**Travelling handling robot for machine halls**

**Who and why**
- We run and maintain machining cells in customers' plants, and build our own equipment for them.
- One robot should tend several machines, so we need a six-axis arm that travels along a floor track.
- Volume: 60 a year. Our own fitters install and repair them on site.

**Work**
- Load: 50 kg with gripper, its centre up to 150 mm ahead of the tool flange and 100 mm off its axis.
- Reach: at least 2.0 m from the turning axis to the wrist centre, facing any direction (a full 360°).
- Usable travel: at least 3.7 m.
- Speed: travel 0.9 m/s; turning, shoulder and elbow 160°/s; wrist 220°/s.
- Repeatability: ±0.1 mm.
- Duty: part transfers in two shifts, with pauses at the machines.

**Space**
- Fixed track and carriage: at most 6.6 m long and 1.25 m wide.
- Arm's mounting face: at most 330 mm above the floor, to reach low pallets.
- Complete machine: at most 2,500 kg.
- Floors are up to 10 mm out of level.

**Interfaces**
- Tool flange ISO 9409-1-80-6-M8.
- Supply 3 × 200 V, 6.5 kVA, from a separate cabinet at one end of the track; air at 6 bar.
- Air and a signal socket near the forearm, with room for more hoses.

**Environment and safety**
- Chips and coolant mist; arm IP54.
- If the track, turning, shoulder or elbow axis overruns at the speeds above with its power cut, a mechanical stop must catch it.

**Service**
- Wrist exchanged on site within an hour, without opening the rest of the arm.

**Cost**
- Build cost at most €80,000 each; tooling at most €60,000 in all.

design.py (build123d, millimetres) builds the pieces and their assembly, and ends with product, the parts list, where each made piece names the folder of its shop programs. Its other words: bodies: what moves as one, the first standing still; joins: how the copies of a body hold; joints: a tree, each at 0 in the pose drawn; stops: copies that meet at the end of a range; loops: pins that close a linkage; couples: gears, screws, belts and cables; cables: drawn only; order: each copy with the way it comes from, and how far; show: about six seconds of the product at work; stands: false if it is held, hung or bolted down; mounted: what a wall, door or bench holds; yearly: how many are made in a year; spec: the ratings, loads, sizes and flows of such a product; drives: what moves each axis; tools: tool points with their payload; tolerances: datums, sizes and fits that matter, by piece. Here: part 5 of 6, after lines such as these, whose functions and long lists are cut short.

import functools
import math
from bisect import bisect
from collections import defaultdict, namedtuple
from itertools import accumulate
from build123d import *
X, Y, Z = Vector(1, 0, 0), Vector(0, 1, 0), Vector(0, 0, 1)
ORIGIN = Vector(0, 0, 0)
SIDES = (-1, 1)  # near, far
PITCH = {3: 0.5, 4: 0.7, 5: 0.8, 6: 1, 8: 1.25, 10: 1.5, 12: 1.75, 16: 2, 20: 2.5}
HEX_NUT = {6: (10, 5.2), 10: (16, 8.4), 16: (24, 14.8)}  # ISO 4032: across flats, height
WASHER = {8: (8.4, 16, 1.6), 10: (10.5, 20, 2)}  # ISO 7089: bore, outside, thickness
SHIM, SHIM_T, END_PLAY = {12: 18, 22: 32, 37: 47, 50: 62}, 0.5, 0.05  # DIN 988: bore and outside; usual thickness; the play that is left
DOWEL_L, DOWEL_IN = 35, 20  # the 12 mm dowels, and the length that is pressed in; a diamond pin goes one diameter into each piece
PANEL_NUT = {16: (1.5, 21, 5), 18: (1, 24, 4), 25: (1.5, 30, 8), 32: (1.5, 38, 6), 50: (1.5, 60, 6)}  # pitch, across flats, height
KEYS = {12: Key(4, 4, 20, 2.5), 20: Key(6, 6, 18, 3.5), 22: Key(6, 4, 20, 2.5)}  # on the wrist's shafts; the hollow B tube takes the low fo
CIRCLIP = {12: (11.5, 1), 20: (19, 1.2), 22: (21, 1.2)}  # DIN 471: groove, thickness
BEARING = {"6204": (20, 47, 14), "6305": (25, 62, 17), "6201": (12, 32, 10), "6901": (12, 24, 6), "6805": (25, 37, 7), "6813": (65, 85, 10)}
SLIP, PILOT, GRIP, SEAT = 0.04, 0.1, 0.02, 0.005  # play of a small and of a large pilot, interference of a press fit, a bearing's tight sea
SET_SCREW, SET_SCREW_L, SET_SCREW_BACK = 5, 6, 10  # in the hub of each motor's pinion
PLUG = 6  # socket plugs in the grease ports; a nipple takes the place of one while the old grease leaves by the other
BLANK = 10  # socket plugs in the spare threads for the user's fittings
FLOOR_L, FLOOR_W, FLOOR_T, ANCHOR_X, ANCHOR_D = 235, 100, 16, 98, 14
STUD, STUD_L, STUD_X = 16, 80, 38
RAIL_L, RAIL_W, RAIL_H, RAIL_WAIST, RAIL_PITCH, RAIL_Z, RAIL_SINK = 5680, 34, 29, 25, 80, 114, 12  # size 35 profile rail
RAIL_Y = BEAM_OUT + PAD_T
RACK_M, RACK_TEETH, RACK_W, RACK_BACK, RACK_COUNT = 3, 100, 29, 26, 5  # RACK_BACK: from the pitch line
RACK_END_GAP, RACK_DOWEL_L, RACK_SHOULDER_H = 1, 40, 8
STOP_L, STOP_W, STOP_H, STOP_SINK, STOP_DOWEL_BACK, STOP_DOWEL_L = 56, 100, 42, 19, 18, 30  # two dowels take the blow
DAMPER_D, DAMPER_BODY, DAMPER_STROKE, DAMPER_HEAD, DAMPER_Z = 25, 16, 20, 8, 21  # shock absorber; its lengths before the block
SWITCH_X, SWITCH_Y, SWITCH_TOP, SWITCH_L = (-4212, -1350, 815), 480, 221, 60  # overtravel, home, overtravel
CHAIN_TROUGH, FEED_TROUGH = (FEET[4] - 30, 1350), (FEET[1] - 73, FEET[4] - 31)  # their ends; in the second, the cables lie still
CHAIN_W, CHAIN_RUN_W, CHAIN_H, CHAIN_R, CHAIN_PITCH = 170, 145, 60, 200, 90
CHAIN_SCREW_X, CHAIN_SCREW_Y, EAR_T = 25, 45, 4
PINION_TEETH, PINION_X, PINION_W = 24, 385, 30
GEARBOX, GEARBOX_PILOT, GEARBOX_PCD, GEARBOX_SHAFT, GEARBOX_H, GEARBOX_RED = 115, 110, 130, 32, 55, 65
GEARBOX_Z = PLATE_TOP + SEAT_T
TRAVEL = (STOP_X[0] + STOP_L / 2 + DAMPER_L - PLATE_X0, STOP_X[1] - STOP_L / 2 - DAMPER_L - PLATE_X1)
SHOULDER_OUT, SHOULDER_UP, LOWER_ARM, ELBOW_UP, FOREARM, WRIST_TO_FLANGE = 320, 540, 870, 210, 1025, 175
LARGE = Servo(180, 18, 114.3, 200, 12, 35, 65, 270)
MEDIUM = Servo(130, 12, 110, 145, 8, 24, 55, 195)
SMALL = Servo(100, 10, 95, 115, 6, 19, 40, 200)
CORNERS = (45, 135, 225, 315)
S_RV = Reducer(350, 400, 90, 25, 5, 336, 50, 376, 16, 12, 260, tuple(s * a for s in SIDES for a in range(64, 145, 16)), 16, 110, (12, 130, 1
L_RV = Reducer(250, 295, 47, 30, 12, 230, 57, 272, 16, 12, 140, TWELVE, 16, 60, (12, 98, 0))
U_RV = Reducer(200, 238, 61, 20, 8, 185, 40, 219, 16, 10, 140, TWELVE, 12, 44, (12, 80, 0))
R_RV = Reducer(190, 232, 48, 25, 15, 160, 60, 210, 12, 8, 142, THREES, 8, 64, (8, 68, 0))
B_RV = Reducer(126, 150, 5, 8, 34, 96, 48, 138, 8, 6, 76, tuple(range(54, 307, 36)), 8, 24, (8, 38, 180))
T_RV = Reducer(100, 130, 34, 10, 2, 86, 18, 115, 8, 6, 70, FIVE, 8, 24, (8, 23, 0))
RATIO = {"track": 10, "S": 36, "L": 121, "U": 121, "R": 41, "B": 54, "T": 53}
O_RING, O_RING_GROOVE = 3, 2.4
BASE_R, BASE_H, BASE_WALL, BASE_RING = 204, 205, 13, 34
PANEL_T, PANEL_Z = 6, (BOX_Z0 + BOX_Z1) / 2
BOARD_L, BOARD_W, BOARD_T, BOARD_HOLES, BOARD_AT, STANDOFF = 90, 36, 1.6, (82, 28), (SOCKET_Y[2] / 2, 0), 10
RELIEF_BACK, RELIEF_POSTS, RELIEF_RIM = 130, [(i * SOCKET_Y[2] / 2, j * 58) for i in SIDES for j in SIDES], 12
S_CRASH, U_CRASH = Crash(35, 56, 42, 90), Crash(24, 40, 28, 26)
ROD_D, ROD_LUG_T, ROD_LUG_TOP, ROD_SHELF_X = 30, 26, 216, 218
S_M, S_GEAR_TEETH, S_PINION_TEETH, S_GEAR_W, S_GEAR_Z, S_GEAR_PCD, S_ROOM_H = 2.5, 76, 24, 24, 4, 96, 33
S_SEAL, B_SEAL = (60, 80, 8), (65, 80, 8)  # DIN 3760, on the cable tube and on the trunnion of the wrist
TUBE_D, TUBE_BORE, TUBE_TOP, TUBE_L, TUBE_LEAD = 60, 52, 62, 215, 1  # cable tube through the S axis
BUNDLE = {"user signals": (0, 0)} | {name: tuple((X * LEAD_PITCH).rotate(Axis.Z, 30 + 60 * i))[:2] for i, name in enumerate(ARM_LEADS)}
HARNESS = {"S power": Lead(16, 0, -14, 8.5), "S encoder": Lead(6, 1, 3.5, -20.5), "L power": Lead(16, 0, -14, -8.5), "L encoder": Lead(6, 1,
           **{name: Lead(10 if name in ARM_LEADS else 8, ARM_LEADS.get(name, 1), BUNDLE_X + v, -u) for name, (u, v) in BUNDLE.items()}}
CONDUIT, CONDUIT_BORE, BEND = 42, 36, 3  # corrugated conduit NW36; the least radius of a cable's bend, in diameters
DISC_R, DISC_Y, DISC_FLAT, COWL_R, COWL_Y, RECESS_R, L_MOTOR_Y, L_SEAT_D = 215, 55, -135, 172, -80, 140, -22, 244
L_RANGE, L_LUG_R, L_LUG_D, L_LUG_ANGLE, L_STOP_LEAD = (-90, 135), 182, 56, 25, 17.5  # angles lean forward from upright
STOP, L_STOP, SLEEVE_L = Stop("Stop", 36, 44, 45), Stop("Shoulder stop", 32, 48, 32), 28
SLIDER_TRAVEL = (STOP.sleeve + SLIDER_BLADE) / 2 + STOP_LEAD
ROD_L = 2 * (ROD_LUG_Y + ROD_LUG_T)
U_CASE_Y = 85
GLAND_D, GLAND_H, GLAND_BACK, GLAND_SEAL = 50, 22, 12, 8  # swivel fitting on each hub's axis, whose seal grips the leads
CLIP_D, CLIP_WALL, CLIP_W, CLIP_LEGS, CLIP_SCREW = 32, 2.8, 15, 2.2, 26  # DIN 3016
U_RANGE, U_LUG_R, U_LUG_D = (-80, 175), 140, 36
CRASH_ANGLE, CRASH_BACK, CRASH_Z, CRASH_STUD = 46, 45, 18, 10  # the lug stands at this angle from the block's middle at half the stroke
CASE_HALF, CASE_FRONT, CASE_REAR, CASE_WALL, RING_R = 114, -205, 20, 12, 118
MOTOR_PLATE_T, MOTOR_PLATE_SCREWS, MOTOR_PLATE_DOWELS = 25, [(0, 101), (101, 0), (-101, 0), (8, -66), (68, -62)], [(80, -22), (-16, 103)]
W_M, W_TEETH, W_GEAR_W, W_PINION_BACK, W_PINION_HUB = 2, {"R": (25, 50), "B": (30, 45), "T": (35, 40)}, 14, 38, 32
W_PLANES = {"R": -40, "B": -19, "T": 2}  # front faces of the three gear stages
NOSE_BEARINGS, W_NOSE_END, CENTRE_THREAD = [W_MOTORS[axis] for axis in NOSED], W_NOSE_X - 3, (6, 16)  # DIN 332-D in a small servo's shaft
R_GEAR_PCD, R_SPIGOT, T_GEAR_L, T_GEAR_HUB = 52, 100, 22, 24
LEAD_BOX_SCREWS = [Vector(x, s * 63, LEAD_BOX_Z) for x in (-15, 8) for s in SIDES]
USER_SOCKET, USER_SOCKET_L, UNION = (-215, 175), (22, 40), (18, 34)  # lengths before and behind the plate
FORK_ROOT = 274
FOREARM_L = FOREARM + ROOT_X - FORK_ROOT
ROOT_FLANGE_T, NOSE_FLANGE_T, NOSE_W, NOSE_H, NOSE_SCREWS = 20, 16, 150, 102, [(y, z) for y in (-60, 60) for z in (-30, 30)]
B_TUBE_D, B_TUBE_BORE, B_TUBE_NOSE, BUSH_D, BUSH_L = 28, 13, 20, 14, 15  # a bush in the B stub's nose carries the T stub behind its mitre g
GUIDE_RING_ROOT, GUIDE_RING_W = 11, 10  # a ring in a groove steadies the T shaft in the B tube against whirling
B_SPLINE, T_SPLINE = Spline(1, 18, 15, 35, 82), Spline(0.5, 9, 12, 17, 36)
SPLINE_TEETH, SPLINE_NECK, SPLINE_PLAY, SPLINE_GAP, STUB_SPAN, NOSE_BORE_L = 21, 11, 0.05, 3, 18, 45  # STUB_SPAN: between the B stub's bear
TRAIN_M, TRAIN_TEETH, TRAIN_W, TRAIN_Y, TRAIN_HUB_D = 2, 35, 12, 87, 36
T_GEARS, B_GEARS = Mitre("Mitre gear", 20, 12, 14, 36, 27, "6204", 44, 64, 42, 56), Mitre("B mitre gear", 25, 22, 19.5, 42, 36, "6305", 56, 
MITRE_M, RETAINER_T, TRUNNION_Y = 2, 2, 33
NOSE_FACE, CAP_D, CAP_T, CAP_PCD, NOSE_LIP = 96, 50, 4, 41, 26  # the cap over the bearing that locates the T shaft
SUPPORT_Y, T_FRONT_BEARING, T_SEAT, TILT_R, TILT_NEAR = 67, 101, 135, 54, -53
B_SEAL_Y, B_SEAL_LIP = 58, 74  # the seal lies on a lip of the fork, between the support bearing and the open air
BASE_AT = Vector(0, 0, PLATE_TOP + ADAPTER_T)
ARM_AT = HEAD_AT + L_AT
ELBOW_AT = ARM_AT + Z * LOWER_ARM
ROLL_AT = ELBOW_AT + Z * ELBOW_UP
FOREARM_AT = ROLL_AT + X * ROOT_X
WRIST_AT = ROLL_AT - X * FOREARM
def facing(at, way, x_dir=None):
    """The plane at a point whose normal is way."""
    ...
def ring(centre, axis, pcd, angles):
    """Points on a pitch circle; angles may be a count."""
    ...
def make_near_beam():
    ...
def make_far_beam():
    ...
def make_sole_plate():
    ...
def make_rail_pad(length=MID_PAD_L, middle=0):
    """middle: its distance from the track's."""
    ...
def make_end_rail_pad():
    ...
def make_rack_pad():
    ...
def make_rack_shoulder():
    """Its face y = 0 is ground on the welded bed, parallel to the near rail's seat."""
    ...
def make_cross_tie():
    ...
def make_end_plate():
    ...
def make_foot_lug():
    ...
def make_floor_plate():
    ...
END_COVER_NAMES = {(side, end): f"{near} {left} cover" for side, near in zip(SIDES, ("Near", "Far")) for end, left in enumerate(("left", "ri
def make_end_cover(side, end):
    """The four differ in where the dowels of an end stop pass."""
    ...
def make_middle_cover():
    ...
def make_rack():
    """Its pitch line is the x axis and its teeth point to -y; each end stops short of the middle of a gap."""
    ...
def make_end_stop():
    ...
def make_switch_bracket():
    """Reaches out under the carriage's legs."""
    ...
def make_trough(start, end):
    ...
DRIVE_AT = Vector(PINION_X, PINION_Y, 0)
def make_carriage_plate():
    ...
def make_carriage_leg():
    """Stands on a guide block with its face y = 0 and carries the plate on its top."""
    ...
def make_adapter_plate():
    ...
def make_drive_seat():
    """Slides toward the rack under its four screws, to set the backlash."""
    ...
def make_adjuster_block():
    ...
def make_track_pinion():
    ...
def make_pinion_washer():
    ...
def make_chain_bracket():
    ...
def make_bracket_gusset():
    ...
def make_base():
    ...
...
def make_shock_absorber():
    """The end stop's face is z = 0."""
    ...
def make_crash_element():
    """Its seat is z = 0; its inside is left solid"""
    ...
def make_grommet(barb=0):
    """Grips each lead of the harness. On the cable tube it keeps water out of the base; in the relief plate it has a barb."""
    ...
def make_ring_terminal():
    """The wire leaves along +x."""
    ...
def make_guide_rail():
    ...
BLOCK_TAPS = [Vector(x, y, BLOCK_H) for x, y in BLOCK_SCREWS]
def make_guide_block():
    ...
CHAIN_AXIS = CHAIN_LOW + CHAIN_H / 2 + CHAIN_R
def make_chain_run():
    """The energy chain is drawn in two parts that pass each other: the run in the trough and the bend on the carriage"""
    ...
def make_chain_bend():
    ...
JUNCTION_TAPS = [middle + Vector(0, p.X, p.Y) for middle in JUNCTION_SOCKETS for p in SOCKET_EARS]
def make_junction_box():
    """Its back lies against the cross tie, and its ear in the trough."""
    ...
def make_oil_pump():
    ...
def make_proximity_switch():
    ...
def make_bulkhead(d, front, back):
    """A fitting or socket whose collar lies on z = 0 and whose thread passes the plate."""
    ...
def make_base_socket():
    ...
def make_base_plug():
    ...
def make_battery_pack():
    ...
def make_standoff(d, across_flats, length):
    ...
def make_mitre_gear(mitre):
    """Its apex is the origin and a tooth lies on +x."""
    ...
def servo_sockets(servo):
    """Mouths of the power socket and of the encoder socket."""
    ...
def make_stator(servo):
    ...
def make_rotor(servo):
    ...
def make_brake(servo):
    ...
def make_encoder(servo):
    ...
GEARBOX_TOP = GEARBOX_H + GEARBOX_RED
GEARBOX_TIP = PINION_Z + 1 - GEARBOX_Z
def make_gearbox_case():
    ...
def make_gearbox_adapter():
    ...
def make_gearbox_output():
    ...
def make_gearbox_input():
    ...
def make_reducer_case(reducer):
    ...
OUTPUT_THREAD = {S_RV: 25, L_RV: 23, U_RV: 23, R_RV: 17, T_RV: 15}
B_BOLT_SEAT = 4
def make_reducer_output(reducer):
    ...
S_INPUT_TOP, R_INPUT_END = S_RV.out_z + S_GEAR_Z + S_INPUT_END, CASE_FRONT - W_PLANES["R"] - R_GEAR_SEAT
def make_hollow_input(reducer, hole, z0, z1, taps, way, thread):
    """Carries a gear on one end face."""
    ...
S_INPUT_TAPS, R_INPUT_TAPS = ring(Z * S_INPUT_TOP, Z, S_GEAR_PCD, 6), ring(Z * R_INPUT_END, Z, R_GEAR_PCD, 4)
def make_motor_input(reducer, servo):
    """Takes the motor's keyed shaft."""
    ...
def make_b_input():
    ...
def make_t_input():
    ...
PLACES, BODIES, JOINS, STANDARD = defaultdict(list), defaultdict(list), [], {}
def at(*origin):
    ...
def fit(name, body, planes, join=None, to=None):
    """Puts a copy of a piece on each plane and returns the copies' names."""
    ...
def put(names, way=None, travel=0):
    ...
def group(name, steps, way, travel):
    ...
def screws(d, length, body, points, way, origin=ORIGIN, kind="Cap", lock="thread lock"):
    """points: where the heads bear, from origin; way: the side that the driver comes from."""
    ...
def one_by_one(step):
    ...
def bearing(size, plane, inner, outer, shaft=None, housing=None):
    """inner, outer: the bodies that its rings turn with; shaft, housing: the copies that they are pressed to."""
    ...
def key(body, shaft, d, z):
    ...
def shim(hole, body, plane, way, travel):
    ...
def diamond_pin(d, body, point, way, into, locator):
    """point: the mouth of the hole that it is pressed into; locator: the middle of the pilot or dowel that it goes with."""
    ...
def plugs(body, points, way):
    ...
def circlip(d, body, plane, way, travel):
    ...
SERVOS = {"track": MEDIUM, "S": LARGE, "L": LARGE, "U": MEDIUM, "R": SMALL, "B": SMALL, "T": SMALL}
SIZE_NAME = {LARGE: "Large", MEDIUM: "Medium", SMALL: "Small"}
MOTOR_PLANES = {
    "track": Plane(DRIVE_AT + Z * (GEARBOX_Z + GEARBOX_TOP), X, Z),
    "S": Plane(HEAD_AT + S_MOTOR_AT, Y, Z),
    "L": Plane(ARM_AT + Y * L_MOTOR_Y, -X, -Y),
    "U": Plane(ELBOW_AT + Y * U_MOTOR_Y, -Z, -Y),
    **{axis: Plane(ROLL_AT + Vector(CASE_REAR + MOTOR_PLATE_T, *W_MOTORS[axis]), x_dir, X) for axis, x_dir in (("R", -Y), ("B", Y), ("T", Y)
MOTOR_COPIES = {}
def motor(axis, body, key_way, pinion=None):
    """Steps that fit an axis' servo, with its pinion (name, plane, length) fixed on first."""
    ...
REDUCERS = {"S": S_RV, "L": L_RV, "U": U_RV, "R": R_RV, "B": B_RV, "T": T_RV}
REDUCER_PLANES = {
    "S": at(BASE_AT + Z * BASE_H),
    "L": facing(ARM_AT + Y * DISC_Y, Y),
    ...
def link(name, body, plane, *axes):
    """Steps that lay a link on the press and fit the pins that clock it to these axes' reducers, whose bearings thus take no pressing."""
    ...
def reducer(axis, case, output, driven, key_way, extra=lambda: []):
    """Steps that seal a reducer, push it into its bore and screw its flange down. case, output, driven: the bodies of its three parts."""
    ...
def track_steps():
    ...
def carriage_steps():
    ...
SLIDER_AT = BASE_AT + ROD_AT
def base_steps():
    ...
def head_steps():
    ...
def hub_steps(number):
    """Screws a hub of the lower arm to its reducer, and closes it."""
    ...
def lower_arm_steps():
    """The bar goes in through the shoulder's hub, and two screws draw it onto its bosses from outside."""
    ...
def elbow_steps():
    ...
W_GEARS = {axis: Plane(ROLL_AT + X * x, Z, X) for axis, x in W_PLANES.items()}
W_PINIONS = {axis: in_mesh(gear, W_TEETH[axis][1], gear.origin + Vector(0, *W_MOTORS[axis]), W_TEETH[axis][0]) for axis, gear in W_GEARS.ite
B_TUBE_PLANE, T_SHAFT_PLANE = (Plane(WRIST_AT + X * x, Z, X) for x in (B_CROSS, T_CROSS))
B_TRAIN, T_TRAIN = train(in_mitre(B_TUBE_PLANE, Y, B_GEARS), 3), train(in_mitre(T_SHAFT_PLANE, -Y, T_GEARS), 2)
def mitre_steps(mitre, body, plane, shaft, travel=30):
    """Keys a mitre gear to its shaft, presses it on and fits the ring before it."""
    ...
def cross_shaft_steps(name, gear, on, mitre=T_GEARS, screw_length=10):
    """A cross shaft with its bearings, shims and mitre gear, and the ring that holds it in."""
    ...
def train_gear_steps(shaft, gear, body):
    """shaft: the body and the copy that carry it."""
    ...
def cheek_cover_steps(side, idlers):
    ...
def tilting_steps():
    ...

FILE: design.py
def stub_shaft_steps():
    """The T stub goes into the B stub from behind, and then takes its gear."""
    on, tube, shaft = "forearm", B_TUBE_PLANE, T_SHAFT_PLANE
    return [put(fit("B stub", "B stub", tube)),
            put(fit("Plain bush", "B stub", tube.offset(-B_TUBE_NOSE), "press", "B stub-1"), -X, 20),
            put(bearing("6805", tube.offset(B_STUB_SEATS[1]), "B stub", on, "B stub-1"), X, 40),
            put(bearing(B_GEARS.bearing, tube.offset(B_GEARS.back), "B stub", on, "B stub-1"), -X, 85),
            shim(50, on, tube.offset(B_GEARS.back - SHIM_T), -X, 70),
            *mitre_steps(B_GEARS, "B stub", tube, "B stub-1", 70),
            put(fit("T stub", "T stub", shaft), X, 230),
            circlip(12, "T stub", shaft.offset(T_GEARS.back), -X, 85),
            *mitre_steps(T_GEARS, "T stub", shaft, "T stub-1", 85),
            circlip(12, "T stub", shaft.offset(T_CLIPS[1]), -X, 20)]


def long_shaft_steps():
    """Each coupling is set on its long shaft with retaining compound."""
    tube, shaft = B_TUBE_PLANE, T_SHAFT_PLANE
    return [put(fit("B tube", "B gear", tube)),
            *group("T shaft", [put(fit("T shaft", "T gear", shaft)),
                               {"put": fit("Guide ring", "T gear", shaft.offset(GUIDE_RING_AT + 0.15)), "in_place": "opened"},
                               put(fit("T coupling", "T gear", shaft.offset(T_SHAFT_SHOULDER - T_SPLINE.sleeve), "glue", "T shaft-1"), -X, 30)],
                   -X, FOREARM - FORK_ROOT),
            put(fit("B coupling", "B gear", tube.offset(B_TUBE_SHOULDER - B_SPLINE.sleeve), "glue", "B tube-1"), -X, 70)]


def wrist_steps():
    on, seat = "forearm", T_SHAFT_PLANE.offset(T_STUB_SEAT)
    b_case = REDUCER_PLANES["B"]
    return [put(fit("Fork", on, at(WRIST_AT))),
            put(fit("Grease nipple", on, at(WRIST_AT + FORK_NIPPLE)), Z, 10),
            plugs(on, [WRIST_AT + FORK_DRAIN], -Z),
            diamond_pin(8, on, WRIST_AT + X * FORK_ROOT + NOSE_DOWEL, X, "Fork-1", WRIST_AT + X * FORK_ROOT),
            *group("stub shafts", stub_shaft_steps(), X, 190),
            shim(50, on, B_TUBE_PLANE.offset(B_STUB_SEATS[0]), X, 75),
            shim(22, on, seat.offset(BEARING["6201"][2]), -X, 25),
            put(bearing("6201", seat, "T stub", on, "T stub-1"), -X, 25),
            circlip(12, "T stub", T_SHAFT_PLANE.offset(T_CLIPS[0]), -X, 10),
            shim(22, on, seat.offset(-SHIM_T), -X, 15),
            put(fit("Bearing cap", on, facing(WRIST_AT + X * NOSE_FACE, X)), -X, 15),
            screws(4, 12, on, CAP_SCREWS, -X, WRIST_AT - X * CAP_T, "Button"),
            *cross_shaft_steps("T cross", T_TRAIN[0], on),
            *cross_shaft_steps("B cross", B_TRAIN[0], on, B_GEARS),
            *group("tilting body", tilting_steps(), -X, 160),
            *reducer("B", on, "wrist", "B input", B_TRAIN[-1].x_dir),
            screws(8, 60, "wrist", [b_case.from_local_coords(p) for p in ring(Z * B_BOLT_SEAT, Z, B_RV.out_pcd, B_RV.out_angles)], Y),
            put(fit("Trunnion seal", on, facing(WRIST_AT - Y * B_SEAL_Y, -Y), "press", "Fork-1"), -Y, 60),
            *group("trunnion", [put(fit("Trunnion", "wrist", facing(WRIST_AT, -Y))),
                                put(bearing("6813", facing(WRIST_AT - Y * SUPPORT_Y, -Y), "wrist", on, "Trunnion-1"), Y, 50)], -Y, 80),
            *cross_shaft_steps("T bend", T_TRAIN[-1], "wrist", screw_length=60),
            *train_gear_steps(("T cross", "Cross shaft-1"), T_TRAIN[0], "T cross"),
            *train_gear_steps(("T bend", "Cross shaft-2"), T_TRAIN[-1], "T bend gear"),
            *train_gear_steps(("B cross", "B cross shaft-1"), B_TRAIN[0], "B cross"),
            *train_gear_steps(("B input", "B reducer input-1"), B_TRAIN[-1], "B input"),
            *cheek_cover_steps(-1, {"T idler": T_TRAIN[1]}),
            *cheek_cover_steps(1, {"B first idler": B_TRAIN[1], "B second idler": B_TRAIN[2]})]


def forearm_steps():
    on, rear = "elbow", facing(ROLL_AT + X * CASE_REAR, X)
    root = [FOREARM_AT + p - X * ROOT_FLANGE_T for p in ROOT_SCREWS]
    nose = [FOREARM_AT + Vector(NOSE_FLANGE_T - FOREARM_L, y, z) for y, z in NOSE_SCREWS]
    return [*reducer("R", on, "forearm", "R input", Y),
            *group("forearm", link("Forearm", "forearm", at(FOREARM_AT), "R"), -X, 20),
            *one_by_one(put(fit("Washer M8", "forearm", [facing(p, -X) for p in root]), -X, 10)),
            *one_by_one(screws(8, 35, "forearm", root, -X, -X * WASHER[8][2])),
            *group("long shafts", long_shaft_steps(), -X, FOREARM - FORK_ROOT + 60),  # backed through the open nose while bearings and gears are pressed on
            put(bearing("6805", W_GEARS["R"].offset(R_GEAR_SEAT), "B gear", "R input", "B tube-1"), X, 75),
            key("B gear", B_TUBE_PLANE, 22, B_TUBE_KEY),
            put(fit("R gear", "R input", W_GEARS["R"]), X, 80),
            screws(5, 16, "R input", ring(X * (W_GEAR_W - 5.5), X, R_GEAR_PCD, 4), X, W_GEARS["R"].origin),
            put(fit("B gear", "B gear", W_GEARS["B"], "press", "B tube-1"), X, 65),
            circlip(22, "B gear", B_TUBE_PLANE.offset(B_TUBE_CLIP), X, 45),
            circlip(12, "T gear", T_SHAFT_PLANE.offset(T_CLIPS[-2]), X, 35),
            key("T gear", T_SHAFT_PLANE, 12, T_SHAFT_KEY),
            put(fit("T gear", "T gear", W_GEARS["T"], "press", "T shaft-1"), X, 35),
            circlip(12, "T gear", T_SHAFT_PLANE.offset(T_CLIPS[-1]), X, 15),
            put(bearing("6901", facing(ROLL_AT + X * T_REAR_BEARING, X), "T gear", on, "T shaft-1"), X, 10),
            put(fit("Dowel 6x20", on, [facing(ELBOW_AT + p, X) for p in on_plate(CASE_REAR - 11, MOTOR_PLATE_DOWELS)], "press", "Elbow-1"), X, 15),
            put(fit("Motor plate", on, rear), X, 20),
            screws(8, 30, on, on_plate(CASE_REAR + MOTOR_PLATE_T - 9, MOTOR_PLATE_SCREWS), X, ELBOW_AT),
            *[step for axis, pinion in W_PINIONS.items() for step in motor(axis, on, pinion.x_dir,
                    (f"{axis} pinion", pinion, W_PINION_BACK - W_PLANES[axis]))],
            put(fit("Lead box", on, at(ELBOW_AT)), Z, 20),
            screws(6, 12, on, LEAD_BOX_SCREWS, Z, ELBOW_AT + Z * EAR_T),
            *group("wrist", wrist_steps(), -X, 80),
            put(fit("Washer M10", "forearm", [facing(p, X) for p in nose]), X, 10),
            screws(10, 40, "forearm", nose, X, X * WASHER[10][2])]


ORDER = [*track_steps(), *carriage_steps(), *base_steps(), *head_steps(), *group("lower arm", lower_arm_steps(), Y, 60), *hub_steps(0),
         *elbow_steps(), *forearm_steps()]


def copies(name, piece):
    return [place * piece for place in PLACES[name]]


if __name__ == "__main__":
    assembly = Compound(children=[
        *copies("Far beam", make_far_beam()),  # Far beam
        *copies("Cross tie", make_cross_tie()),  # Cross tie
        *copies("Near beam", make_near_beam()),  # Near beam
        *copies("Sole plate", make_sole_plate()),  # Sole plate
        *copies("Rail pad", make_rail_pad()),  # Rail pad
        *copies("End rail pad", make_end_rail_pad()),  # End rail pad
        *copies("Foot lug", make_foot_lug()),  # Foot lug
        *copies("End plate", make_end_plate()),  # End plate
        *copies("Rack pad", make_rack_pad()),  # Rack pad
        *copies("Rack shoulder", make_rack_shoulder()),  # Rack shoulder
        *copies("Guide rail", make_guide_rail()),  # Guide rail
        *copies("Switch bracket", make_switch_bracket()),  # Switch bracket
        *copies("Floor plate", make_floor_plate()),  # Floor plate
        *copies("Levelling stud", make_pin(STUD, -STUD_L, 0)),  # Levelling stud
        *copies("Nut M16", make_nut(16, *HEX_NUT[16])),  # Nut M16

        *copies("Rack", make_rack()),  # Rack
        *copies("Chain trough", make_trough(*CHAIN_TROUGH)),  # Chain trough
        *copies("Feed trough", make_trough(*FEED_TROUGH)),  # Feed trough
        *copies("Junction box", make_junction_box()),  # Junction box
        *copies("Nut M10", make_nut(10, *HEX_NUT[10])),  # Nut M10
        *copies("Ring terminal", make_ring_terminal()),  # Ring terminal
        *copies("Proximity switch", make_proximity_switch()),  # Proximity switch
        *copies("Switch nut", make_nut(18, *PANEL_NUT[18][1:])),  # Switch nut
        *copies("Near left cover", make_end_cover(-1, 0)),  # Near left cover
        *copies("Near right cover", make_end_cover(-1, 1)),  # Near right cover
        *copies("Far left cover", make_end_cover(1, 0)),  # Far left cover
        *copies("Far right cover", make_end_cover(1, 1)),  # Far right cover
        *copies("Dowel 8x40", make_pin(8, 0, RACK_DOWEL_L)),  # Dowel 8x40
        *copies("Dowel 10x30", make_pin(10, 0, STOP_DOWEL_L)),  # Dowel 10x30
        *copies("Middle cover", make_middle_cover()),  # Middle cover
        *copies("End stop", make_end_stop()),  # End stop
        *copies("Shock absorber", make_shock_absorber()),  # Shock absorber
        *copies("Lock nut", make_nut(DAMPER_D, *PANEL_NUT[DAMPER_D][1:])),  # Lock nut
        *copies("Guide block", make_guide_block()),  # Guide block
        *copies("Carriage leg", make_carriage_leg()),  # Carriage leg
        *copies("Carriage plate", make_carriage_plate()),  # Carriage plate
        *copies("Adapter plate", make_adapter_plate()),  # Adapter plate
        *copies("Dowel 12x35", make_pin(12, 0, DOWEL_L)),  # Dowel 12x35
        *copies("Diamond pin 12", make_diamond_pin(12)),  # Diamond pin 12
        *copies("Gearbox case", make_gearbox_case()),  # Gearbox case
        *copies("Gearbox adapter", make_gearbox_adapter()),  # Gearbox adapter
        *copies("Gearbox input", make_gearbox_input()),  # Gearbox input
        *copies("Gearbox output", make_gearbox_output()),  # Gearbox output
        *copies("Drive seat", make_drive_seat()),  # Drive seat
        *copies("Track pinion", make_track_pinion()),  # Track pinion
        *copies("Pinion washer", make_pinion_washer()),  # Pinion washer
        *copies("Washer M10", make_sleeve(*WASHER[10])),  # Washer M10
        *copies("Washer M8", make_sleeve(*WASHER[8])),  # Washer M8
        *copies("Medium stator", make_stator(MEDIUM)),  # Medium stator
        *copies("Medium brake", make_brake(MEDIUM)),  # Medium brake
        *copies("Medium encoder", make_encoder(MEDIUM)),  # Medium encoder
        *copies("Medium rotor", make_rotor(MEDIUM)),  # Medium rotor
        *copies("Adjuster block", make_adjuster_block()),  # Adjuster block
        *copies("Adjuster bolt", make_hex_bolt(10, 35)),  # Adjuster bolt
        *copies("Oil pump", make_oil_pump()),  # Oil pump
        *copies("Chain bracket", make_chain_bracket()),  # Chain bracket
        *copies("Bracket gusset", make_bracket_gusset()),  # Bracket gusset
        *copies("Chain run", make_chain_run()),  # Chain run
        *copies("Chain bend", make_chain_bend()),  # Chain bend
        *copies("Base", make_base()),  # Base
        *copies("Stop slider", make_stop_slider()),  # Stop slider
        *copies("Stop rod", make_pin(ROD_D + GRIP, 0, ROD_L)),  # Stop rod
        *copies("Crash tube", make_sleeve(ROD_D + PILOT, S_CRASH.d, S_CRASH.length)),  # Crash tube
        *copies("Connector panel", make_connector_panel()),  # Connector panel
        *copies("Base socket", make_base_socket()),  # Base socket
        *copies("Base plug", make_base_plug()),  # Base plug
        *copies("Standoff", make_standoff(3, 5.5, STANDOFF)),  # Standoff
        *copies("Relief post", make_standoff(6, 10, RELIEF_BACK)),  # Relief post
        *copies("Relief plate", make_relief_plate()),  # Relief plate
        *copies("Relief grommet", make_grommet(barb=2)),  # Relief grommet
        *copies("Battery board", make_battery_board()),  # Battery board
        *copies("Battery pack", make_battery_pack()),  # Battery pack
        *copies("S reducer case", make_reducer_case(S_RV)),  # S reducer case
        *copies("S reducer output", make_reducer_output(S_RV)),  # S reducer output
        *copies("S reducer input", make_hollow_input(S_RV, 66, -S_RV.rear, S_INPUT_TOP, S_INPUT_TAPS, Z, 6)),  # S reducer input
        *copies("S O-ring", make_o_ring(S_RV)),  # S O-ring
        *copies("Centre gear", make_centre_gear()),  # Centre gear
        *copies("Lip seal", make_lip_seal(S_SEAL)),  # Lip seal
        *copies("Head", make_head()),  # Head
        *copies("Cable tube", make_cable_tube()),  # Cable tube
        *copies("Tube plug", make_grommet()),  # Tube plug
        *copies("Grease nipple", make_grease_nipple()),  # Grease nipple
        *copies("Large stator", make_stator(LARGE)),  # Large stator
        *copies("Large brake", make_brake(LARGE)),  # Large brake
        *copies("Large encoder", make_encoder(LARGE)),  # Large encoder
        *copies("Large rotor", make_rotor(LARGE)),  # Large rotor
        *copies("S pinion", make_s_pinion()),  # S pinion
        *copies("Set screw", make_set_screw(SET_SCREW, SET_SCREW_L)),  # Set screw
        *copies("Grease plug", make_set_screw(PLUG, PLUG)),  # Grease plug
        *copies("Blanking plug", make_set_screw(BLANK, BLANK)),  # Blanking plug
        *copies("Motor guard", make_motor_guard()),  # Motor guard
        *copies("Clamp arm", make_clamp_arm()),  # Clamp arm
        *copies("Conduit clamp", make_clamp_half()),  # Conduit clamp
        *copies("Conduit end", make_conduit_end()),  # Conduit end
        *copies("Nut M6", make_nut(6, *HEX_NUT[6])),  # Nut M6
        *copies("L reducer case", make_reducer_case(L_RV)),  # L reducer case
        *copies("L reducer output", make_reducer_output(L_RV)),  # L reducer output
        *copies("L reducer input", make_motor_input(L_RV, LARGE)),  # L reducer input
        *copies("L O-ring", make_o_ring(L_RV)),  # L O-ring
        *copies("Stop pin", make_stop_pin()),  # Stop pin
        *copies("Stop sleeve", make_sleeve(STOP.pin, STOP.sleeve, SLEEVE_L)),  # Stop sleeve
        *copies("Shoulder stop pin", make_stop_pin(L_STOP)),  # Shoulder stop pin
        *copies("Shoulder stop sleeve", make_sleeve(L_STOP.pin, L_STOP.sleeve, SLEEVE_L)),  # Shoulder stop sleeve
        *copies("Lower arm", make_lower_arm()),  # Lower arm
        *copies("Hub lid", make_hub_lid()),  # Hub lid
        *copies("Harness hood", make_harness_hood()),  # Harness hood
        *copies("Conduit gland", make_conduit_gland()),  # Conduit gland
        *copies("Harness bar", make_harness_bar()),  # Harness bar
        *copies("Harness clip", make_harness_clip()),  # Harness clip
        *copies("Gland nut", make_nut(GLAND_D, *PANEL_NUT[GLAND_D][1:])),  # Gland nut
        *copies("Lead box", make_lead_box()),  # Lead box
        *copies("Elbow", make_elbow()),  # Elbow
        *copies("Buffer block", make_buffer_block()),  # Buffer block
        *copies("Clamp bridge", make_clamp_bridge()),  # Clamp bridge
        *copies("Crash element", make_crash_element()),  # Crash element
        *copies("U reducer case", make_reducer_case(U_RV)),  # U reducer case
        *copies("U reducer output", make_reducer_output(U_RV)),  # U reducer output
        *copies("U reducer input", make_motor_input(U_RV, MEDIUM)),  # U reducer input
        *copies("U O-ring", make_o_ring(U_RV)),  # U O-ring
        *copies("Fitting plate", make_fitting_plate()),  # Fitting plate
        *copies("Air union", make_bulkhead(16, *UNION)),  # Air union
        *copies("User socket", make_bulkhead(32, *USER_SOCKET_L)),  # User socket
        *copies("Union nut", make_nut(16, *PANEL_NUT[16][1:])),  # Union nut
        *copies("Socket nut", make_nut(32, *PANEL_NUT[32][1:])),  # Socket nut
        *copies("R reducer case", make_reducer_case(R_RV)),  # R reducer case
        *copies("R reducer output", make_reducer_output(R_RV)),  # R reducer output
        *copies("R reducer input", make_hollow_input(R_RV, B_TUBE_D + 4, R_INPUT_END, R_RV.thick, R_INPUT_TAPS, -Z, 5)),  # R reducer input
        *copies("R O-ring", make_o_ring(R_RV)),  # R O-ring
        *copies("R gear", make_r_gear()),  # R gear
        *copies("Forearm", make_forearm()),  # Forearm
        *copies("Fork", make_fork()),  # Fork
        *copies("T shaft", make_t_shaft()),  # T shaft
        *copies("Guide ring", make_split_ring(GUIDE_RING_ROOT, B_TUBE_BORE - PILOT, GUIDE_RING_W - 0.3)),  # Guide ring
        *copies("Circlip 12", make_circlip(12)),  # Circlip 12
        *copies("Key 4x4", make_key(KEYS[12])),  # Key 4x4
        *copies("Key 6x6", make_key(KEYS[20])),  # Key 6x6
        *copies("Key 6x4", make_key(KEYS[22])),  # Key 6x4
        *copies("Mitre gear", make_mitre_gear(T_GEARS)),  # Mitre gear
        *copies("Bearing 6901 inner", make_bearing_ring("6901", outer=False)),  # Bearing 6901 inner
        *copies("Bearing 6901 outer", make_bearing_ring("6901", outer=True)),  # Bearing 6901 outer
        *copies("B tube", make_b_tube()),  # B tube
        *copies("B stub", make_b_stub()),  # B stub
        *copies("T stub", make_t_stub()),  # T stub
        *copies("B coupling", make_coupling(B_SPLINE)),  # B coupling
        *copies("T coupling", make_coupling(T_SPLINE)),  # T coupling
        *copies("Bearing 6204 inner", make_bearing_ring("6204", outer=False)),  # Bearing 6204 inner
        *copies("Bearing 6204 outer", make_bearing_ring("6204", outer=True)),  # Bearing 6204 outer
        *copies("B mitre gear", make_mitre_gear(B_GEARS)),  # B mitre gear
        *copies("Bearing 6305 inner", make_bearing_ring("6305", outer=False)),  # Bearing 6305 inner
        *copies("Bearing 6305 outer", make_bearing_ring("6305", outer=True)),  # Bearing 6305 outer
        *copies("Plain bush", make_sleeve(12 + 1.5 * SLIP, BUSH_D + GRIP, BUSH_L)),  # Plain bush
        *copies("Circlip 22", make_circlip(22)),  # Circlip 22
        *copies("Cross shaft", make_cross_shaft()),  # Cross shaft
        *copies("Bearing retainer", make_bearing_retainer()),  # Bearing retainer
        *copies("B cross shaft", make_cross_shaft(B_GEARS)),  # B cross shaft
        *copies("B bearing retainer", make_bearing_retainer(B_GEARS)),  # B bearing retainer
        *copies("Bearing cap", make_bearing_cap()),  # Bearing cap
        *copies("Tilting body", make_tilting_body()),  # Tilting body
        *copies("T reducer case", make_reducer_case(T_RV)),  # T reducer case
        *copies("T reducer output", make_reducer_output(T_RV)),  # T reducer output
        *copies("T reducer input", make_t_input()),  # T reducer input
        *copies("T O-ring", make_o_ring(T_RV)),  # T O-ring
        *copies("Tool flange", make_tool_flange()),  # Tool flange
        *copies("B reducer case", make_reducer_case(B_RV)),  # B reducer case
        *copies("B reducer output", make_reducer_output(B_RV)),  # B reducer output
        *copies("B reducer input", make_b_input()),  # B reducer input
        *copies("B O-ring", make_o_ring(B_RV)),  # B O-ring
        *copies("Bearing 6813 inner", make_bearing_ring("6813", outer=False)),  # Bearing 6813 inner
        *copies("Bearing 6813 outer", make_bearing_ring("6813", outer=True)),  # Bearing 6813 outer
        *copies("Trunnion", make_trunnion()),  # Trunnion
        *copies("Trunnion seal", make_lip_seal(B_SEAL)),  # Trunnion seal
        *copies("Train gear", make_train_gear()),  # Train gear
        *copies("Near cheek cover", make_near_cheek_cover()),  # Near cheek cover
        *copies("Idler pin", make_idler_pin()),  # Idler pin
        *copies("Idler gear", make_idler_gear()),  # Idler gear
        *copies("Bearing 6201 inner", make_bearing_ring("6201", outer=False)),  # Bearing 6201 inner
        *copies("Bearing 6201 outer", make_bearing_ring("6201", outer=True)),  # Bearing 6201 outer
        *copies("Dowel 4x14", make_pin(4, 0, 14)),  # Dowel 4x14
        *copies("Far cheek cover", make_far_cheek_cover()),  # Far cheek cover
        *copies("Bearing 6805 inner", make_bearing_ring("6805", outer=False)),  # Bearing 6805 inner
        *copies("Bearing 6805 outer", make_bearing_ring("6805", outer=True)),  # Bearing 6805 outer
        *copies("B gear", make_b_gear()),  # B gear
        *copies("Circlip 20", make_circlip(20)),  # Circlip 20
        *copies("T gear", make_t_gear()),  # T gear
        *copies("Dowel 6x20", make_pin(6, 0, 20)),  # Dowel 6x20
        *copies("Motor plate", make_motor_plate()),  # Motor plate
        *copies("Shim ring 12", make_shim(12)),  # Shim ring 12
        *copies("Shim ring 22", make_shim(22)),  # Shim ring 22
        *copies("Shim ring 37", make_shim(37)),  # Shim ring 37
        *copies("Shim ring 50", make_shim(50)),  # Shim ring 50
        *copies("Diamond pin 8", make_diamond_pin(8)),  # Diamond pin 8
        *copies("Small stator", make_stator(SMALL)),  # Small stator
        *copies("Small brake", make_brake(SMALL)),  # Small brake
        *copies("Small encoder", make_encoder(SMALL)),  # Small encoder
        *copies("Small rotor", make_rotor(SMALL)),  # Small rotor
        *copies("R pinion", make_r_pinion()),  # R pinion
        *copies("B pinion", make_b_pinion()),  # B pinion
        *copies("T pinion", make_t_pinion()),  # T pinion
        *copies("Button screw M4x12", make_button_screw(4, 12)),  # Button screw M4x12
        *copies("Button screw M4x16", make_button_screw(4, 16)),  # Button screw M4x16
        *copies("Button screw M6x8", make_button_screw(6, 8)),  # Button screw M6x8
        *copies("Button screw M6x12", make_button_screw(6, 12)),  # Button screw M6x12
        *copies("Button screw M6x16", make_button_screw(6, 16)),  # Button screw M6x16
        *copies("Button screw M6x40", make_button_screw(6, 40)),  # Button screw M6x40
        *copies("Button screw M8x12", make_button_screw(8, 12)),  # Button screw M8x12
        *copies("Button screw M8x16", make_button_screw(8, 16)),  # Button screw M8x16
        *copies("Cap screw M3x6", make_cap_screw(3, 6)),  # Cap screw M3x6
        *copies("Cap screw M4x8", make_cap_screw(4, 8)),  # Cap screw M4x8
        *copies("Cap screw M4x10", make_cap_screw(4, 10)),  # Cap screw M4x10
        *copies("Cap screw M4x60", make_cap_screw(4, 60)),  # Cap screw M4x60
        *copies("Cap screw M5x16", make_cap_screw(5, 16)),  # Cap screw M5x16
        *copies("Cap screw M6x12", make_cap_screw(6, 12)),  # Cap screw M6x12
        *copies("Cap screw M6x16", make_cap_screw(6, 16)),  # Cap screw M6x16
        *copies("Cap screw M6x20", make_cap_screw(6, 20)),  # Cap screw M6x20
        *copies("Cap screw M6x25", make_cap_screw(6, 25)),  # Cap screw M6x25
        *copies("Cap screw M6x60", make_cap_screw(6, 60)),  # Cap screw M6x60
        *copies("Cap screw M6x75", make_cap_screw(6, 75)),  # Cap screw M6x75
        *copies("Cap screw M8x20", make_cap_screw(8, 20)),  # Cap screw M8x20
        *copies("Cap screw M8x25", make_cap_screw(8, 25)),  # Cap screw M8x25
        *copies("Cap screw M8x30", make_cap_screw(8, 30)),  # Cap screw M8x30
        *copies("Cap screw M8x35", make_cap_screw(8, 35)),  # Cap screw M8x35
        *copies("Cap screw M8x40", make_cap_screw(8, 40)),  # Cap screw M8x40
        *copies("Cap screw M8x60", make_cap_screw(8, 60)),  # Cap screw M8x60
        *copies("Cap screw M10x20", make_cap_screw(10, 20)),  # Cap screw M10x20
        *copies("Cap screw M10x35", make_cap_screw(10, 35)),  # Cap screw M10x35
        *copies("Cap screw M10x40", make_cap_screw(10, 40)),  # Cap screw M10x40
        *copies("Cap screw M12x30", make_cap_screw(12, 30)),  # Cap screw M12x30
        *copies("Cap screw M12x35", make_cap_screw(12, 35)),  # Cap screw M12x35
        *copies("Cap screw M12x45", make_cap_screw(12, 45)),  # Cap screw M12x45
        *copies("Cap screw M12x50", make_cap_screw(12, 50)),  # Cap screw M12x50
        *copies("Cap screw M16x45", make_cap_screw(16, 45)),  # Cap screw M16x45
        *copies("Cap screw M16x50", make_cap_screw(16, 50)),  # Cap screw M16x50
        *copies("Cap screw M16x65", make_cap_screw(16, 65)),  # Cap screw M16x65
        *copies("Cap screw M20x60", make_cap_screw(20, 60)),  # Cap screw M20x60
    ])


# ================================================================ product
BLUE, BED, SHEET, STEEL, BLACK = "#3f45c8 paint", "#6d7b8a paint", "#8b8d88 paint", "bright steel", "#1c1c1c paint"
S235, C45, CASE_STEEL, ALLOY_STEEL = "mild steel S235", "steel C45", "case-hardening steel 16MnCr5", "alloy steel 42CrMo4"
IRON, ALLOY, WROUGHT = "ductile iron", "aluminium A356", "aluminium 6061-T6"
MADE = [
    (S235, BED, ["Near beam", "Far beam", "Cross tie", "Sole plate", "Rail pad", "End rail pad", "Rack pad", "Rack shoulder", "Foot lug", "End plate",
                 "End stop", "Switch bracket", "Carriage leg", "Drive seat", "Adjuster block"]),
    (S235, SHEET, [*END_COVER_NAMES.values(), "Middle cover", "Carriage plate", "Chain bracket", "Bracket gusset"]),
    (S235, BLACK, ["Floor plate", "Chain trough", "Feed trough"]),
    (S235, BLUE, ["Adapter plate", "Motor guard", "Clamp arm", "Hub lid", "Harness hood", "Harness bar", "Buffer block", "Clamp bridge", "Fitting plate"]),
    (S235, "blackened steel", ["Bearing retainer", "B bearing retainer"]),
    (C45, STEEL, ["Rack", "Cable tube", "Trunnion", "Idler pin"]),
    (C45, "blackened steel", ["Pinion washer", "Bearing cap"]),
    (ALLOY_STEEL, "blackened steel", ["Stop slider"]),
    (ALLOY_STEEL, STEEL, ["B tube", "T shaft", "B stub", "T stub", "B coupling", "T coupling", "Cross shaft", "B cross shaft", "Stop pin", "Shoulder stop pin"]),
    (ALLOY_STEEL, "nickel", ["Tool flange"]),
    (CASE_STEEL, STEEL, ["Track pinion", "Centre gear", "S pinion", "R gear", "B gear", "T gear", "R pinion", "B pinion", "T pinion", "Train gear",
                         "Idler gear"]),
    (IRON, BLUE, ["Base", "Head", "Lower arm"]),
    (ALLOY, BLUE, ["Elbow", "Forearm", "Fork", "Tilting body"]),  # the foundry delivers them heat treated to T6
    (WROUGHT, BLUE, ["Connector panel", "Relief plate", "Motor plate", "Near cheek cover", "Far cheek cover"]),
    ("FR4", "green plastic", ["Battery board"])]


def threads(male, d, points, way, length, pitch=None):
    return [{"male": male, "d": d, "pitch": pitch or PITCH[d], "from": list(p), "to": list(p + way * length)} for p in points]


def bought(name, material, finish, grams, thread=None, **more):
    return {"bought": name, "material": material, "finish": finish, "grams": grams, **({"threads": thread} if thread else {}), **more}


def crash_rating(kind, crash):
    return f"one-shot crash {kind}, {crash.d} x {crash.length}, {crash.kilonewtons} kN over {crash.stroke} mm, {crash.kilonewtons * crash.stroke} J"


def panel_nut(d):
    pitch, _, height = PANEL_NUT[d]
    return bought(f"panel nut M{d}x{pitch}", "brass", "nickel", round(d * height / 12), threads(False, d, [ORIGIN], Z, height, pitch))


PIECES = {name: {"folder": name.lower().replace(" ", "_"), "material": material, "finish": finish} for material, finish, names in MADE
          for name in names}
PIECES["Floor plate"]["threads"] = threads(False, STUD, [X * s * STUD_X for s in SIDES], Z, FLOOR_T)
PIECES |= {name: {"bought": standard} for name, standard in STANDARD.items()}
PIECES |= {f"Dowel {size}": {"bought": f"ISO2338 {size}"} for size in ("12x35", "10x30", "8x40", "6x20", "4x14")}
PIECES |= {f"Diamond pin {d}": bought(f"diamond locating pin {d} x {2 * d}, shank n6, hardened and ground", "steel", "ground steel", grams)
           for d, grams in ((8, 5), (12, 17))}
PIECES |= {f"Bearing {size} {race}": {"bought": f"BEARING {size}"} for size in ("6204", "6201", "6901", "6805") for race in ("inner", "outer")}
PIECES |= {f"Bearing 6813 {race}": bought("thin section bearing 65 x 85 x 10, radial, 11.9 kN", "bearing steel", STEEL, 65)
           for race in ("inner", "outer")}
PIECES |= {f"Bearing 6305 {race}": bought("deep groove ball bearing 6305-2RS, 25 x 62 x 17, 23.4 kN", "bearing steel", STEEL, grams)
           for race, grams in (("inner", 80), ("outer", 150))}
PIECES |= {f"Shim ring {hole}": bought(f"shim ring {hole} x {outside}, steel, DIN 988, picked to fit, usually {SHIM_T}", "steel", STEEL,
                                       round((outside ** 2 - hole ** 2) * SHIM_T / 162, 1)) for hole, outside in SHIM.items()}
PIECES |= {f"Key {w}x{h}": bought(f"parallel key DIN6885{' A' if w == h else '-3 A'} {w} x {h} x {length}, steel C45", C45, STEEL, round(w * h * length / 135, 1))
           for w, h, length, _ in KEYS.values()}
PIECES |= {mitre.name: bought(f"mitre gear module {MITRE_M}, {mitre.teeth} teeth, bore {mitre.bore} with keyway, hardened and ground", "case-hardened steel",
                              "blackened steel", grams) for mitre, grams in ((T_GEARS, 105), (B_GEARS, 155))}
PIECES |= {f"{stop.name} sleeve": bought(f"elastomer sleeve {stop.pin} x {stop.sleeve} x {SLEEVE_L}, polyurethane 90 Shore A", "TPU", "black rubber", grams)
           for stop, grams in ((STOP, 12), (L_STOP, 33))}
PIECES |= {f"{axis} O-ring": {"bought": f"ORING {o_ring_bore(size):g}x{O_RING}"} for axis, size in REDUCERS.items()}
PIECES |= {f"Circlip {d}": bought(f"shaft circlip DIN 471 {d} x {t}, groove {root} x {t + 0.1:g}", "spring steel", "blackened spring steel",
                                  d * t / 20, flexible=True) for d, (root, t) in CIRCLIP.items()}

# kW, N m and kg of each servo, and the share of its parts
RATING = {LARGE: (4.5, 29, 22), MEDIUM: (2, 12.7, 11), SMALL: (1.5, 4.9, 5.5)}
for servo, (kilowatts, torque, kilos) in RATING.items():
    sold_as = (f"AC servo motor {kilowatts} kW {torque} N m 200 V, robot winding, up to {5000 if servo is SMALL else 4000} rpm, with shaft seal, "
               f"24 V brake {round(1.4 * torque)} N m and absolute encoder")
    for part, share in (("stator", 0.56), ("rotor", 0.2), ("brake", 0.2), ("encoder", 0.04)):
        PIECES[f"{SIZE_NAME[servo]} {part}"] = bought(sold_as, "steel", STEEL if part == "rotor" else BLACK, round(1000 * share * kilos))
PIECES["Small rotor"]["threads"] = threads(False, CENTRE_THREAD[0], [-Z * SMALL.shaft_l], Z, CENTRE_THREAD[1])

# rated N m of each reducer, and grams of its case, output and input
REDUCER_DATA = {"S": (3100, 19000, 33000, 4000), "L": (3100, 15000, 27500, 1500), "U": (1570, 8000, 13200, 800), "R": (490, 5000, 6500, 2500),
                "B": (410, 2600, 2600, 90), "T": (245, 1400, 2000, 300)}
INPUT_THREADS = {"S": threads(False, 6, S_INPUT_TAPS, -Z, 12), "R": threads(False, 5, R_INPUT_TAPS, Z, 12)}
for axis, size in REDUCERS.items():
    torque, *grams = REDUCER_DATA[axis]
    sold_as = f"two-stage cycloidal reducer {RATIO[axis]}:1, {torque} N m, with main bearings and seals"
    taps = size in OUTPUT_THREAD and threads(False, size.out_screw, ring(Z * size.out_z, Z, size.out_pcd, size.out_angles), -Z, OUTPUT_THREAD[size])
    PIECES[f"{axis} reducer case"] = bought(sold_as, "steel", BLUE, grams[0])
    PIECES[f"{axis} reducer output"] = bought(sold_as, "steel", "blackened steel", grams[1], taps)
    PIECES[f"{axis} reducer input"] = bought(sold_as, "steel", STEEL, grams[2], INPUT_THREADS.get(axis))

PLANETARY = f"planetary gearbox {RATIO['track']}:1, size {GEARBOX}, 260 N m"
GUIDE = f"profile rail and carriage 35, standard, {RAIL_L} long, 49.5 kN"
CHAIN = f"energy chain {CHAIN_W} x {CHAIN_H}, radius {CHAIN_R}, 3 m, with end brackets"
CONNECTOR = "heavy-duty connector 24B, keyed, with locking levers and gasket, 400 V, modular inserts with contacts to 100 A"
PIECES |= {
    "Levelling stud": {"bought": f"ROD M{STUD}x{STUD_L}"},
    "Set screw": {"bought": f"ISO4026 M{SET_SCREW}x{SET_SCREW_L}, thread lock"},
    "Grease plug": {"bought": f"ISO4026 M{PLUG}x{PLUG}, thread sealant"},
    "Blanking plug": {"bought": f"ISO4026 M{BLANK}x{BLANK}, thread lock"},
    "Nut M16": {"bought": "ISO4032 M16"},
    "Nut M10": {"bought": "ISO4032 M10"},
    "Nut M6": {"bought": "ISO4032 M6"},
    "Washer M10": {"bought": "ISO7089 M10, hardened 300 HV", "material": "steel", "finish": "zinc steel"},
    "Washer M8": {"bought": "ISO7089 M8, hardened 300 HV", "material": "steel", "finish": "zinc steel"},
    "Adjuster bolt": {"bought": "ISO4017 M10x35"},
    "Switch nut": panel_nut(18),
    "Union nut": panel_nut(16),
    "Socket nut": panel_nut(32),
    "Gland nut": panel_nut(GLAND_D),
    "Lock nut": panel_nut(DAMPER_D) | {"material": "steel", "finish": "blackened steel"},
    "Guide rail": bought(GUIDE, "bearing steel", "ground steel", round(6.3 * RAIL_L)),
    "Guide block": bought(GUIDE, "bearing steel", "ground steel", 1450, threads(False, 8, BLOCK_TAPS, -Z, 12)),
    "Gearbox case": bought(PLANETARY, "steel", STEEL, 3400, threads(False, 8, ring(ORIGIN, Z, GEARBOX_PCD, CORNERS), Z, 16)),
    "Gearbox adapter": bought(PLANETARY, "aluminium", "#a8141c paint", 1900,
                              threads(False, MEDIUM.screw, ring(Z * GEARBOX_TOP, Z, MEDIUM.pcd, CORNERS), -Z, 16)),
    "Gearbox input": bought(PLANETARY, "steel", STEEL, 700),
    "Gearbox output": bought(PLANETARY, "steel", STEEL, 1900, threads(False, 12, [Z * GEARBOX_TIP], Z, 28)),
    "Plain bush": bought(f"wrapped plain bush 12 x {BUSH_D} x {BUSH_L}, steel backed, PTFE lined, ISO 3547", "phosphor bronze", "brass", 4.5),
    "Stop rod": bought(f"hardened and ground shaft {ROD_D} x {ROD_L:g}, 42CrMo4", "hardened shaft steel", "ground steel", 1600),
    "Crash tube": bought(crash_rating("tube", S_CRASH), "steel", "zinc steel", 110),
    "Crash element": bought(crash_rating("element with an M8 stud", U_CRASH), "steel", "zinc steel", 60, threads(True, 8, [ORIGIN], -Z, CRASH_STUD)),
    "Guide ring": bought(f"split guide ring {GUIDE_RING_ROOT} x {B_TUBE_BORE} x {GUIDE_RING_W - 0.3:g}, PTFE with bronze", "PTFE", "brown plastic", 1,
                         flexible=True),
    "Shock absorber": bought(f"hydraulic safety shock absorber M{DAMPER_D}x1.5, stroke {DAMPER_STROKE}, 300 J in an emergency stop", "steel", STEEL, 280,
                             threads(True, DAMPER_D, [Z * DAMPER_BODY], -Z, DAMPER_BODY + DAMPER_REAR, PANEL_NUT[DAMPER_D][0])),
    "Conduit clamp": bought(f"half of a tube clamp DIN 3015-1, size 5, for {CONDUIT} mm, ribbed bore", "aluminium", BLUE, 80),
    "Conduit end": bought(f"end sleeve for conduit NW{CONDUIT_BORE} with a split seal of {len(BUNDLE)} ways, IP65", "PA6", "black plastic", 70),
    "Conduit gland": bought(f"swivel fitting for conduit NW{CONDUIT_BORE}, M{GLAND_D}x1.5, with a split seal of {len(BUNDLE)} ways, IP65", "PA6", "black plastic", 60,
                            threads(True, GLAND_D, [ORIGIN], -Z, GLAND_BACK, PANEL_NUT[GLAND_D][0])),
    "Lead box": bought(f"connector box IP65 with a fitting for conduit NW{CONDUIT_BORE}, ten cable glands and plugs inside, 400 V 40 A", "aluminium", BLACK, 900),
    "Tube plug": bought(f"split rubber cable grommet for a {TUBE_BORE} mm bore, {len(HARNESS)} ways, nbr", "rubber", "black rubber", 35),
    "Relief grommet": bought(f"split rubber strain relief grommet for a {TUBE_BORE} mm hole, {len(HARNESS)} ways, nbr", "rubber", "black rubber", 35),
    "Relief post": bought(f"male-female hexagon standoff M6 x {RELIEF_BACK} + {PANEL_T}, 10 across flats, steel", "steel", "zinc steel", 86,
                          threads(True, 6, [ORIGIN], -Z, PANEL_T) + threads(False, 6, [Z * RELIEF_BACK], -Z, 12)),
    "Harness clip": bought(f"rubber-lined P-clip DIN 3016, {CLIP_D} x {CLIP_W}, for M6", "zinc steel", "zinc steel", 25),
    "Ring terminal": bought("crimp ring terminal M6, bare, 4-6 mm2, earth", "copper", "tin", 1.9),
    "Lip seal": bought("rotary shaft seal 60 x 80 x 8, type A, nbr", "rubber", "black rubber", 39),
    "Trunnion seal": bought("rotary shaft seal 65 x 80 x 8, type AS with dust lip, nbr", "rubber", "black rubber", 30),
    "Grease nipple": bought("grease nipple M6, DIN 71412 A, straight", "zinc steel", "zinc steel", 3.1, threads(True, 6, [ORIGIN], -Z, 5.5)),
    "Standoff": bought("male-female hexagon standoff M3 x 10 + 6, 5.5 across flats, brass", "brass", "brass", 2,
                       threads(True, 3, [ORIGIN], -Z, 6) + threads(False, 3, [Z * STANDOFF], -Z, 6)),
    "Chain run": bought(CHAIN, "PA6-GF30", "black plastic", 5500),
    "Chain bend": bought(CHAIN, "PA6-GF30", "black plastic", 2100),
    "Junction box": bought("terminal box IP65, cut out for three heavy-duty sockets 24B, with cable glands and an air union, 400 V 100 A", "aluminium", BLACK, 2400,
                           threads(False, 4, JUNCTION_TAPS, X, 10)),
    "Oil pump": bought("electric lubrication pump 24 V 20 W, 0.5 l, with timer and distributor", "aluminium", BLACK, 1900),
    "Proximity switch": bought("inductive proximity switch M18, 8 mm, 24 V", "brass", "nickel", 60,
                               threads(True, 18, [ORIGIN], -Z, SWITCH_L, PANEL_NUT[18][0])),
    "Air union": bought("push-in bulkhead union M16x1.5, 10 mm tube, with blanking cap", "brass", "nickel", 35,
                        threads(True, 16, [ORIGIN], -Z, UNION[1], PANEL_NUT[16][0])),
    "User socket": bought("circular connector M32, 19 pins, panel, 60 V 3 A, with cap", "brass", "nickel", 120,
                          threads(True, 32, [ORIGIN], -Z, USER_SOCKET_L[1], PANEL_NUT[32][0])),
    "Base socket": bought(CONNECTOR, "aluminium", BLACK, 480),
    "Base plug": bought(CONNECTOR, "aluminium", BLACK, 620),
    "Battery pack": bought("lithium thionyl chloride battery pack 3.6 V 5 Ah, with fuse", "ABS", "black plastic", 50)}


def hinge(name, on, moves, point, axis, span=None):
    return {"name": name, "type": "hinge", "on": on, "moves": moves, "at": list(point), "axis": list(axis), **({"range": list(span)} if span else {})}


def spinner(name, on, point, axis):
    """A shaft or gear that is a body of the same name."""
    return hinge(name, on, name, point, axis)


def couple(follows, drive, ratio, follower, driver, **more):
    return {"follows": follows, "drive": drive, "ratio": ratio, "between": [follower, driver], **more}


def mesh(follows, drive, ratio, follower, driver):
    """A couple through two gears, each found in its body by its name."""
    find = lambda name, body_name: next(copy for copy in BODIES[body_name] if copy.startswith(name))
    return couple(follows, drive, ratio, find(follower, follows), find(driver, drive))


def reduction(follows, axis, ratio, member="output"):
    return couple(follows, axis, ratio, f"{axis} reducer input-1", f"{axis} reducer {member}-1", unit=True)


S_STAGE, PINION_R = S_GEAR_TEETH / S_PINION_TEETH, RACK_M * PINION_TEETH / 2
W_STAGE = {axis: gear / pinion for axis, (pinion, gear) in W_TEETH.items()}

JOINTS = [
    {"name": "track", "type": "slide", "on": "bed", "moves": "carriage", "at": [0, RAIL_Y + RAIL_H, RAIL_Z], "axis": list(X), "range": list(TRAVEL)},  # stop to stop
    hinge("S", "carriage", "head", BASE_AT + Z * BASE_H, Z, (-180, 180)),
    hinge("L", "head", "lower arm", ARM_AT + Y * DISC_Y, -Y, L_RANGE),  # in line with the track, the controller keeps the arm off the bed
    hinge("U", "lower arm", "elbow", ELBOW_AT + Y * U_CASE_Y, Y, U_RANGE),
    hinge("R", "elbow", "forearm", ROLL_AT + X * CASE_FRONT, X, (-360, 360)),
    hinge("B", "forearm", "wrist", WRIST_AT + Y * SUPPORT_Y, Y, (-125, 125)),
    hinge("T", "wrist", "flange", WRIST_AT - X * T_SEAT, X, (-360, 360)),
    {"name": "S stop", "type": "slide", "on": "carriage", "moves": "S stop", "at": list(SLIDER_AT), "axis": list(Y), "range": [-SLIDER_TRAVEL, SLIDER_TRAVEL]},
    spinner("track pinion", "carriage", DRIVE_AT + Z * GEARBOX_Z, Z),
    spinner("S input", "head", BASE_AT + Z * (BASE_H - 60), Z),
    *[spinner(f"{axis} motor", on, MOTOR_PLANES[axis].origin, way) for axis, on, way in
      (("track", "carriage", Z), ("S", "head", Z), ("L", "head", -Y), ("U", "elbow", Y), ("R", "elbow", X), ("B", "elbow", X), ("T", "elbow", X))],
    spinner("R input", "elbow", ROLL_AT + X * (CASE_FRONT + 20), X),
    spinner("B gear", "elbow", W_GEARS["B"].origin, X),
    spinner("T gear", "elbow", W_GEARS["T"].origin, X),
    spinner("B stub", "forearm", B_TUBE_PLANE.offset(B_GEARS.back + 8).origin, X),
    spinner("T stub", "forearm", T_SHAFT_PLANE.offset(T_STUB_SEAT + 5).origin, X),
    *[spinner(name, "forearm", gear.origin, Y) for name, gear in zip(("B cross", "B first idler", "B second idler", "B input", "T cross", "T idler",
            "T bend gear"), B_TRAIN + T_TRAIN)],
    spinner("T bend", "wrist", WRIST_AT - Y * SUPPORT_Y, Y),
    spinner("T input", "wrist", WRIST_AT - X * (T_SEAT - 15), X)]

# Two splines and a key tie a gear to a shaft that is carried by the next link, which adds that link's turn to the motor's.
LOOPS = [{"between": [shaft, gear], "at": list(plane.offset(z).origin + plane.x_dir * d / 2), "axis": list(plane.z_dir)}
         for shaft, gear, plane, d, z in (
    ("B stub", "B gear", B_TUBE_PLANE, B_SPLINE.module * SPLINE_TEETH, B_STUB_END - B_SPLINE.length / 2),
    ("T bend", "T bend gear", T_TRAIN[-1], 20, TRAIN_KEY - TRAIN_Y),
    ("T stub", "T gear", T_SHAFT_PLANE, T_SPLINE.module * SPLINE_TEETH, T_STUB_ENDS[1] - T_SPLINE.length / 2))]

COUPLES = [
    couple("track pinion", "track", math.degrees(1 / PINION_R), "Track pinion-1", f"Rack-{RACK_COUNT}"),  # it runs over all five lengths
    couple("track motor", "track pinion", RATIO["track"], "Gearbox input-1", "Gearbox output-1", unit=True),
    reduction("S input", "S", RATIO["S"]),
    mesh("S motor", "S input", -S_STAGE, "S pinion", "Centre gear"),
    reduction("L motor", "L", RATIO["L"]),
    reduction("U motor", "U", RATIO["U"], "case"),
    reduction("R input", "R", RATIO["R"]),
    mesh("R motor", "R input", -W_STAGE["R"], "R pinion", "R gear"),
    reduction("B input", "B", RATIO["B"]),
    mesh("B second idler", "B input", -1, "Idler gear", "Train gear"),
    mesh("B first idler", "B second idler", -1, "Idler gear", "Idler gear"),
    mesh("B cross", "B first idler", -1, "Train gear", "Idler gear"),
    mesh("B stub", "B cross", -1, "B mitre gear", "B mitre gear"),
    mesh("B motor", "B gear", -W_STAGE["B"], "B pinion", "B gear"),
    reduction("T input", "T", RATIO["T"]),
    mesh("T bend", "T input", -1, "Mitre gear", "Mitre gear"),
    mesh("T idler", "T bend gear", -1, "Idler gear", "Train gear"),
    mesh("T cross", "T idler", -1, "Train gear", "Idler gear"),
    mesh("T stub", "T cross", 1, "Mitre gear", "Mitre gear"),
    mesh("T motor", "T gear", -W_STAGE["T"], "T pinion", "T gear")]


def drive(axis, gearing, efficiency, speed, **more):
    """Rated at what the motor gives through its gearing, or at what the reducer bears if that is less."""
    rated = min(RATING[SERVOS[axis]][1] * gearing * efficiency, REDUCER_DATA[axis][0] if axis in REDUCER_DATA else math.inf)
    return {"joint": axis, "by": MOTOR_COPIES[axis], "rated": round(rated), "peak": round(2.5 * rated), "speed": speed, "brake": True, **more}


DRIVES = [drive("track", RATIO["track"] * 1000 / PINION_R, 0.92, 1000),
          drive("S", RATIO["S"] * S_STAGE, 0.8, 160),  # the amplifiers hold S, L and U to this speed
          drive("L", RATIO["L"], 0.8, 160),
          drive("U", RATIO["U"], 0.8, 160),
          drive("R", RATIO["R"] * W_STAGE["R"], 0.78, 250),
          drive("B", RATIO["B"] * W_STAGE["B"], 0.72, 250, **{"with": "R"}),
          drive("T", RATIO["T"] * W_STAGE["T"], 0.7, 360, **{"with": "R"})]  # its motor turns with B as well


def cable(d, finish, *runs):
    """runs: (body, origin, corner, corner ...). It runs straight from corner to corner, and rounds each by three diameters or by its own fourth number."""
    stops = [(body_name, origin + Vector(*tuple(p)[:3]), (*p, BEND * d)[3]) for body_name, origin, *points in runs for p in points]
    ways = [(b[1] - a[1]).normalized() for a, b in zip(stops, stops[1:])]
    through = []
    for (body_name, corner, radius), a, b in zip(stops, [ways[0], *ways], [*ways, ways[-1]]):
        half = math.radians(a.get_angle(b)) / 2
        arc = [(corner, a)] if half < 0.01 else [(corner - a * radius * math.tan(half), a),
                                                 (corner + (b - a).normalized() * radius * (1 / math.cos(half) - 1), (a + b).normalized()),
                                                 (corner + b * radius * math.tan(half), b)]
        through += [[body_name, list(p), list(way)] for p, way in arc if not through or (p - Vector(through[-1][1])).length > 2]
    return {"d": d, "finish": finish, "through": through}


def plugged(axis, number, lead):
    """The last corner, so far before it, and the end of a cable to a servo's power socket (0) or encoder socket (1)."""
    plane = MOTOR_PLANES[axis]
    mouth = plane.from_local_coords(servo_sockets(SERVOS[axis])[number])
    return ORIGIN, mouth + plane.y_dir * lead, mouth


CHAIN_TOP = CHAIN_AXIS + CHAIN_R
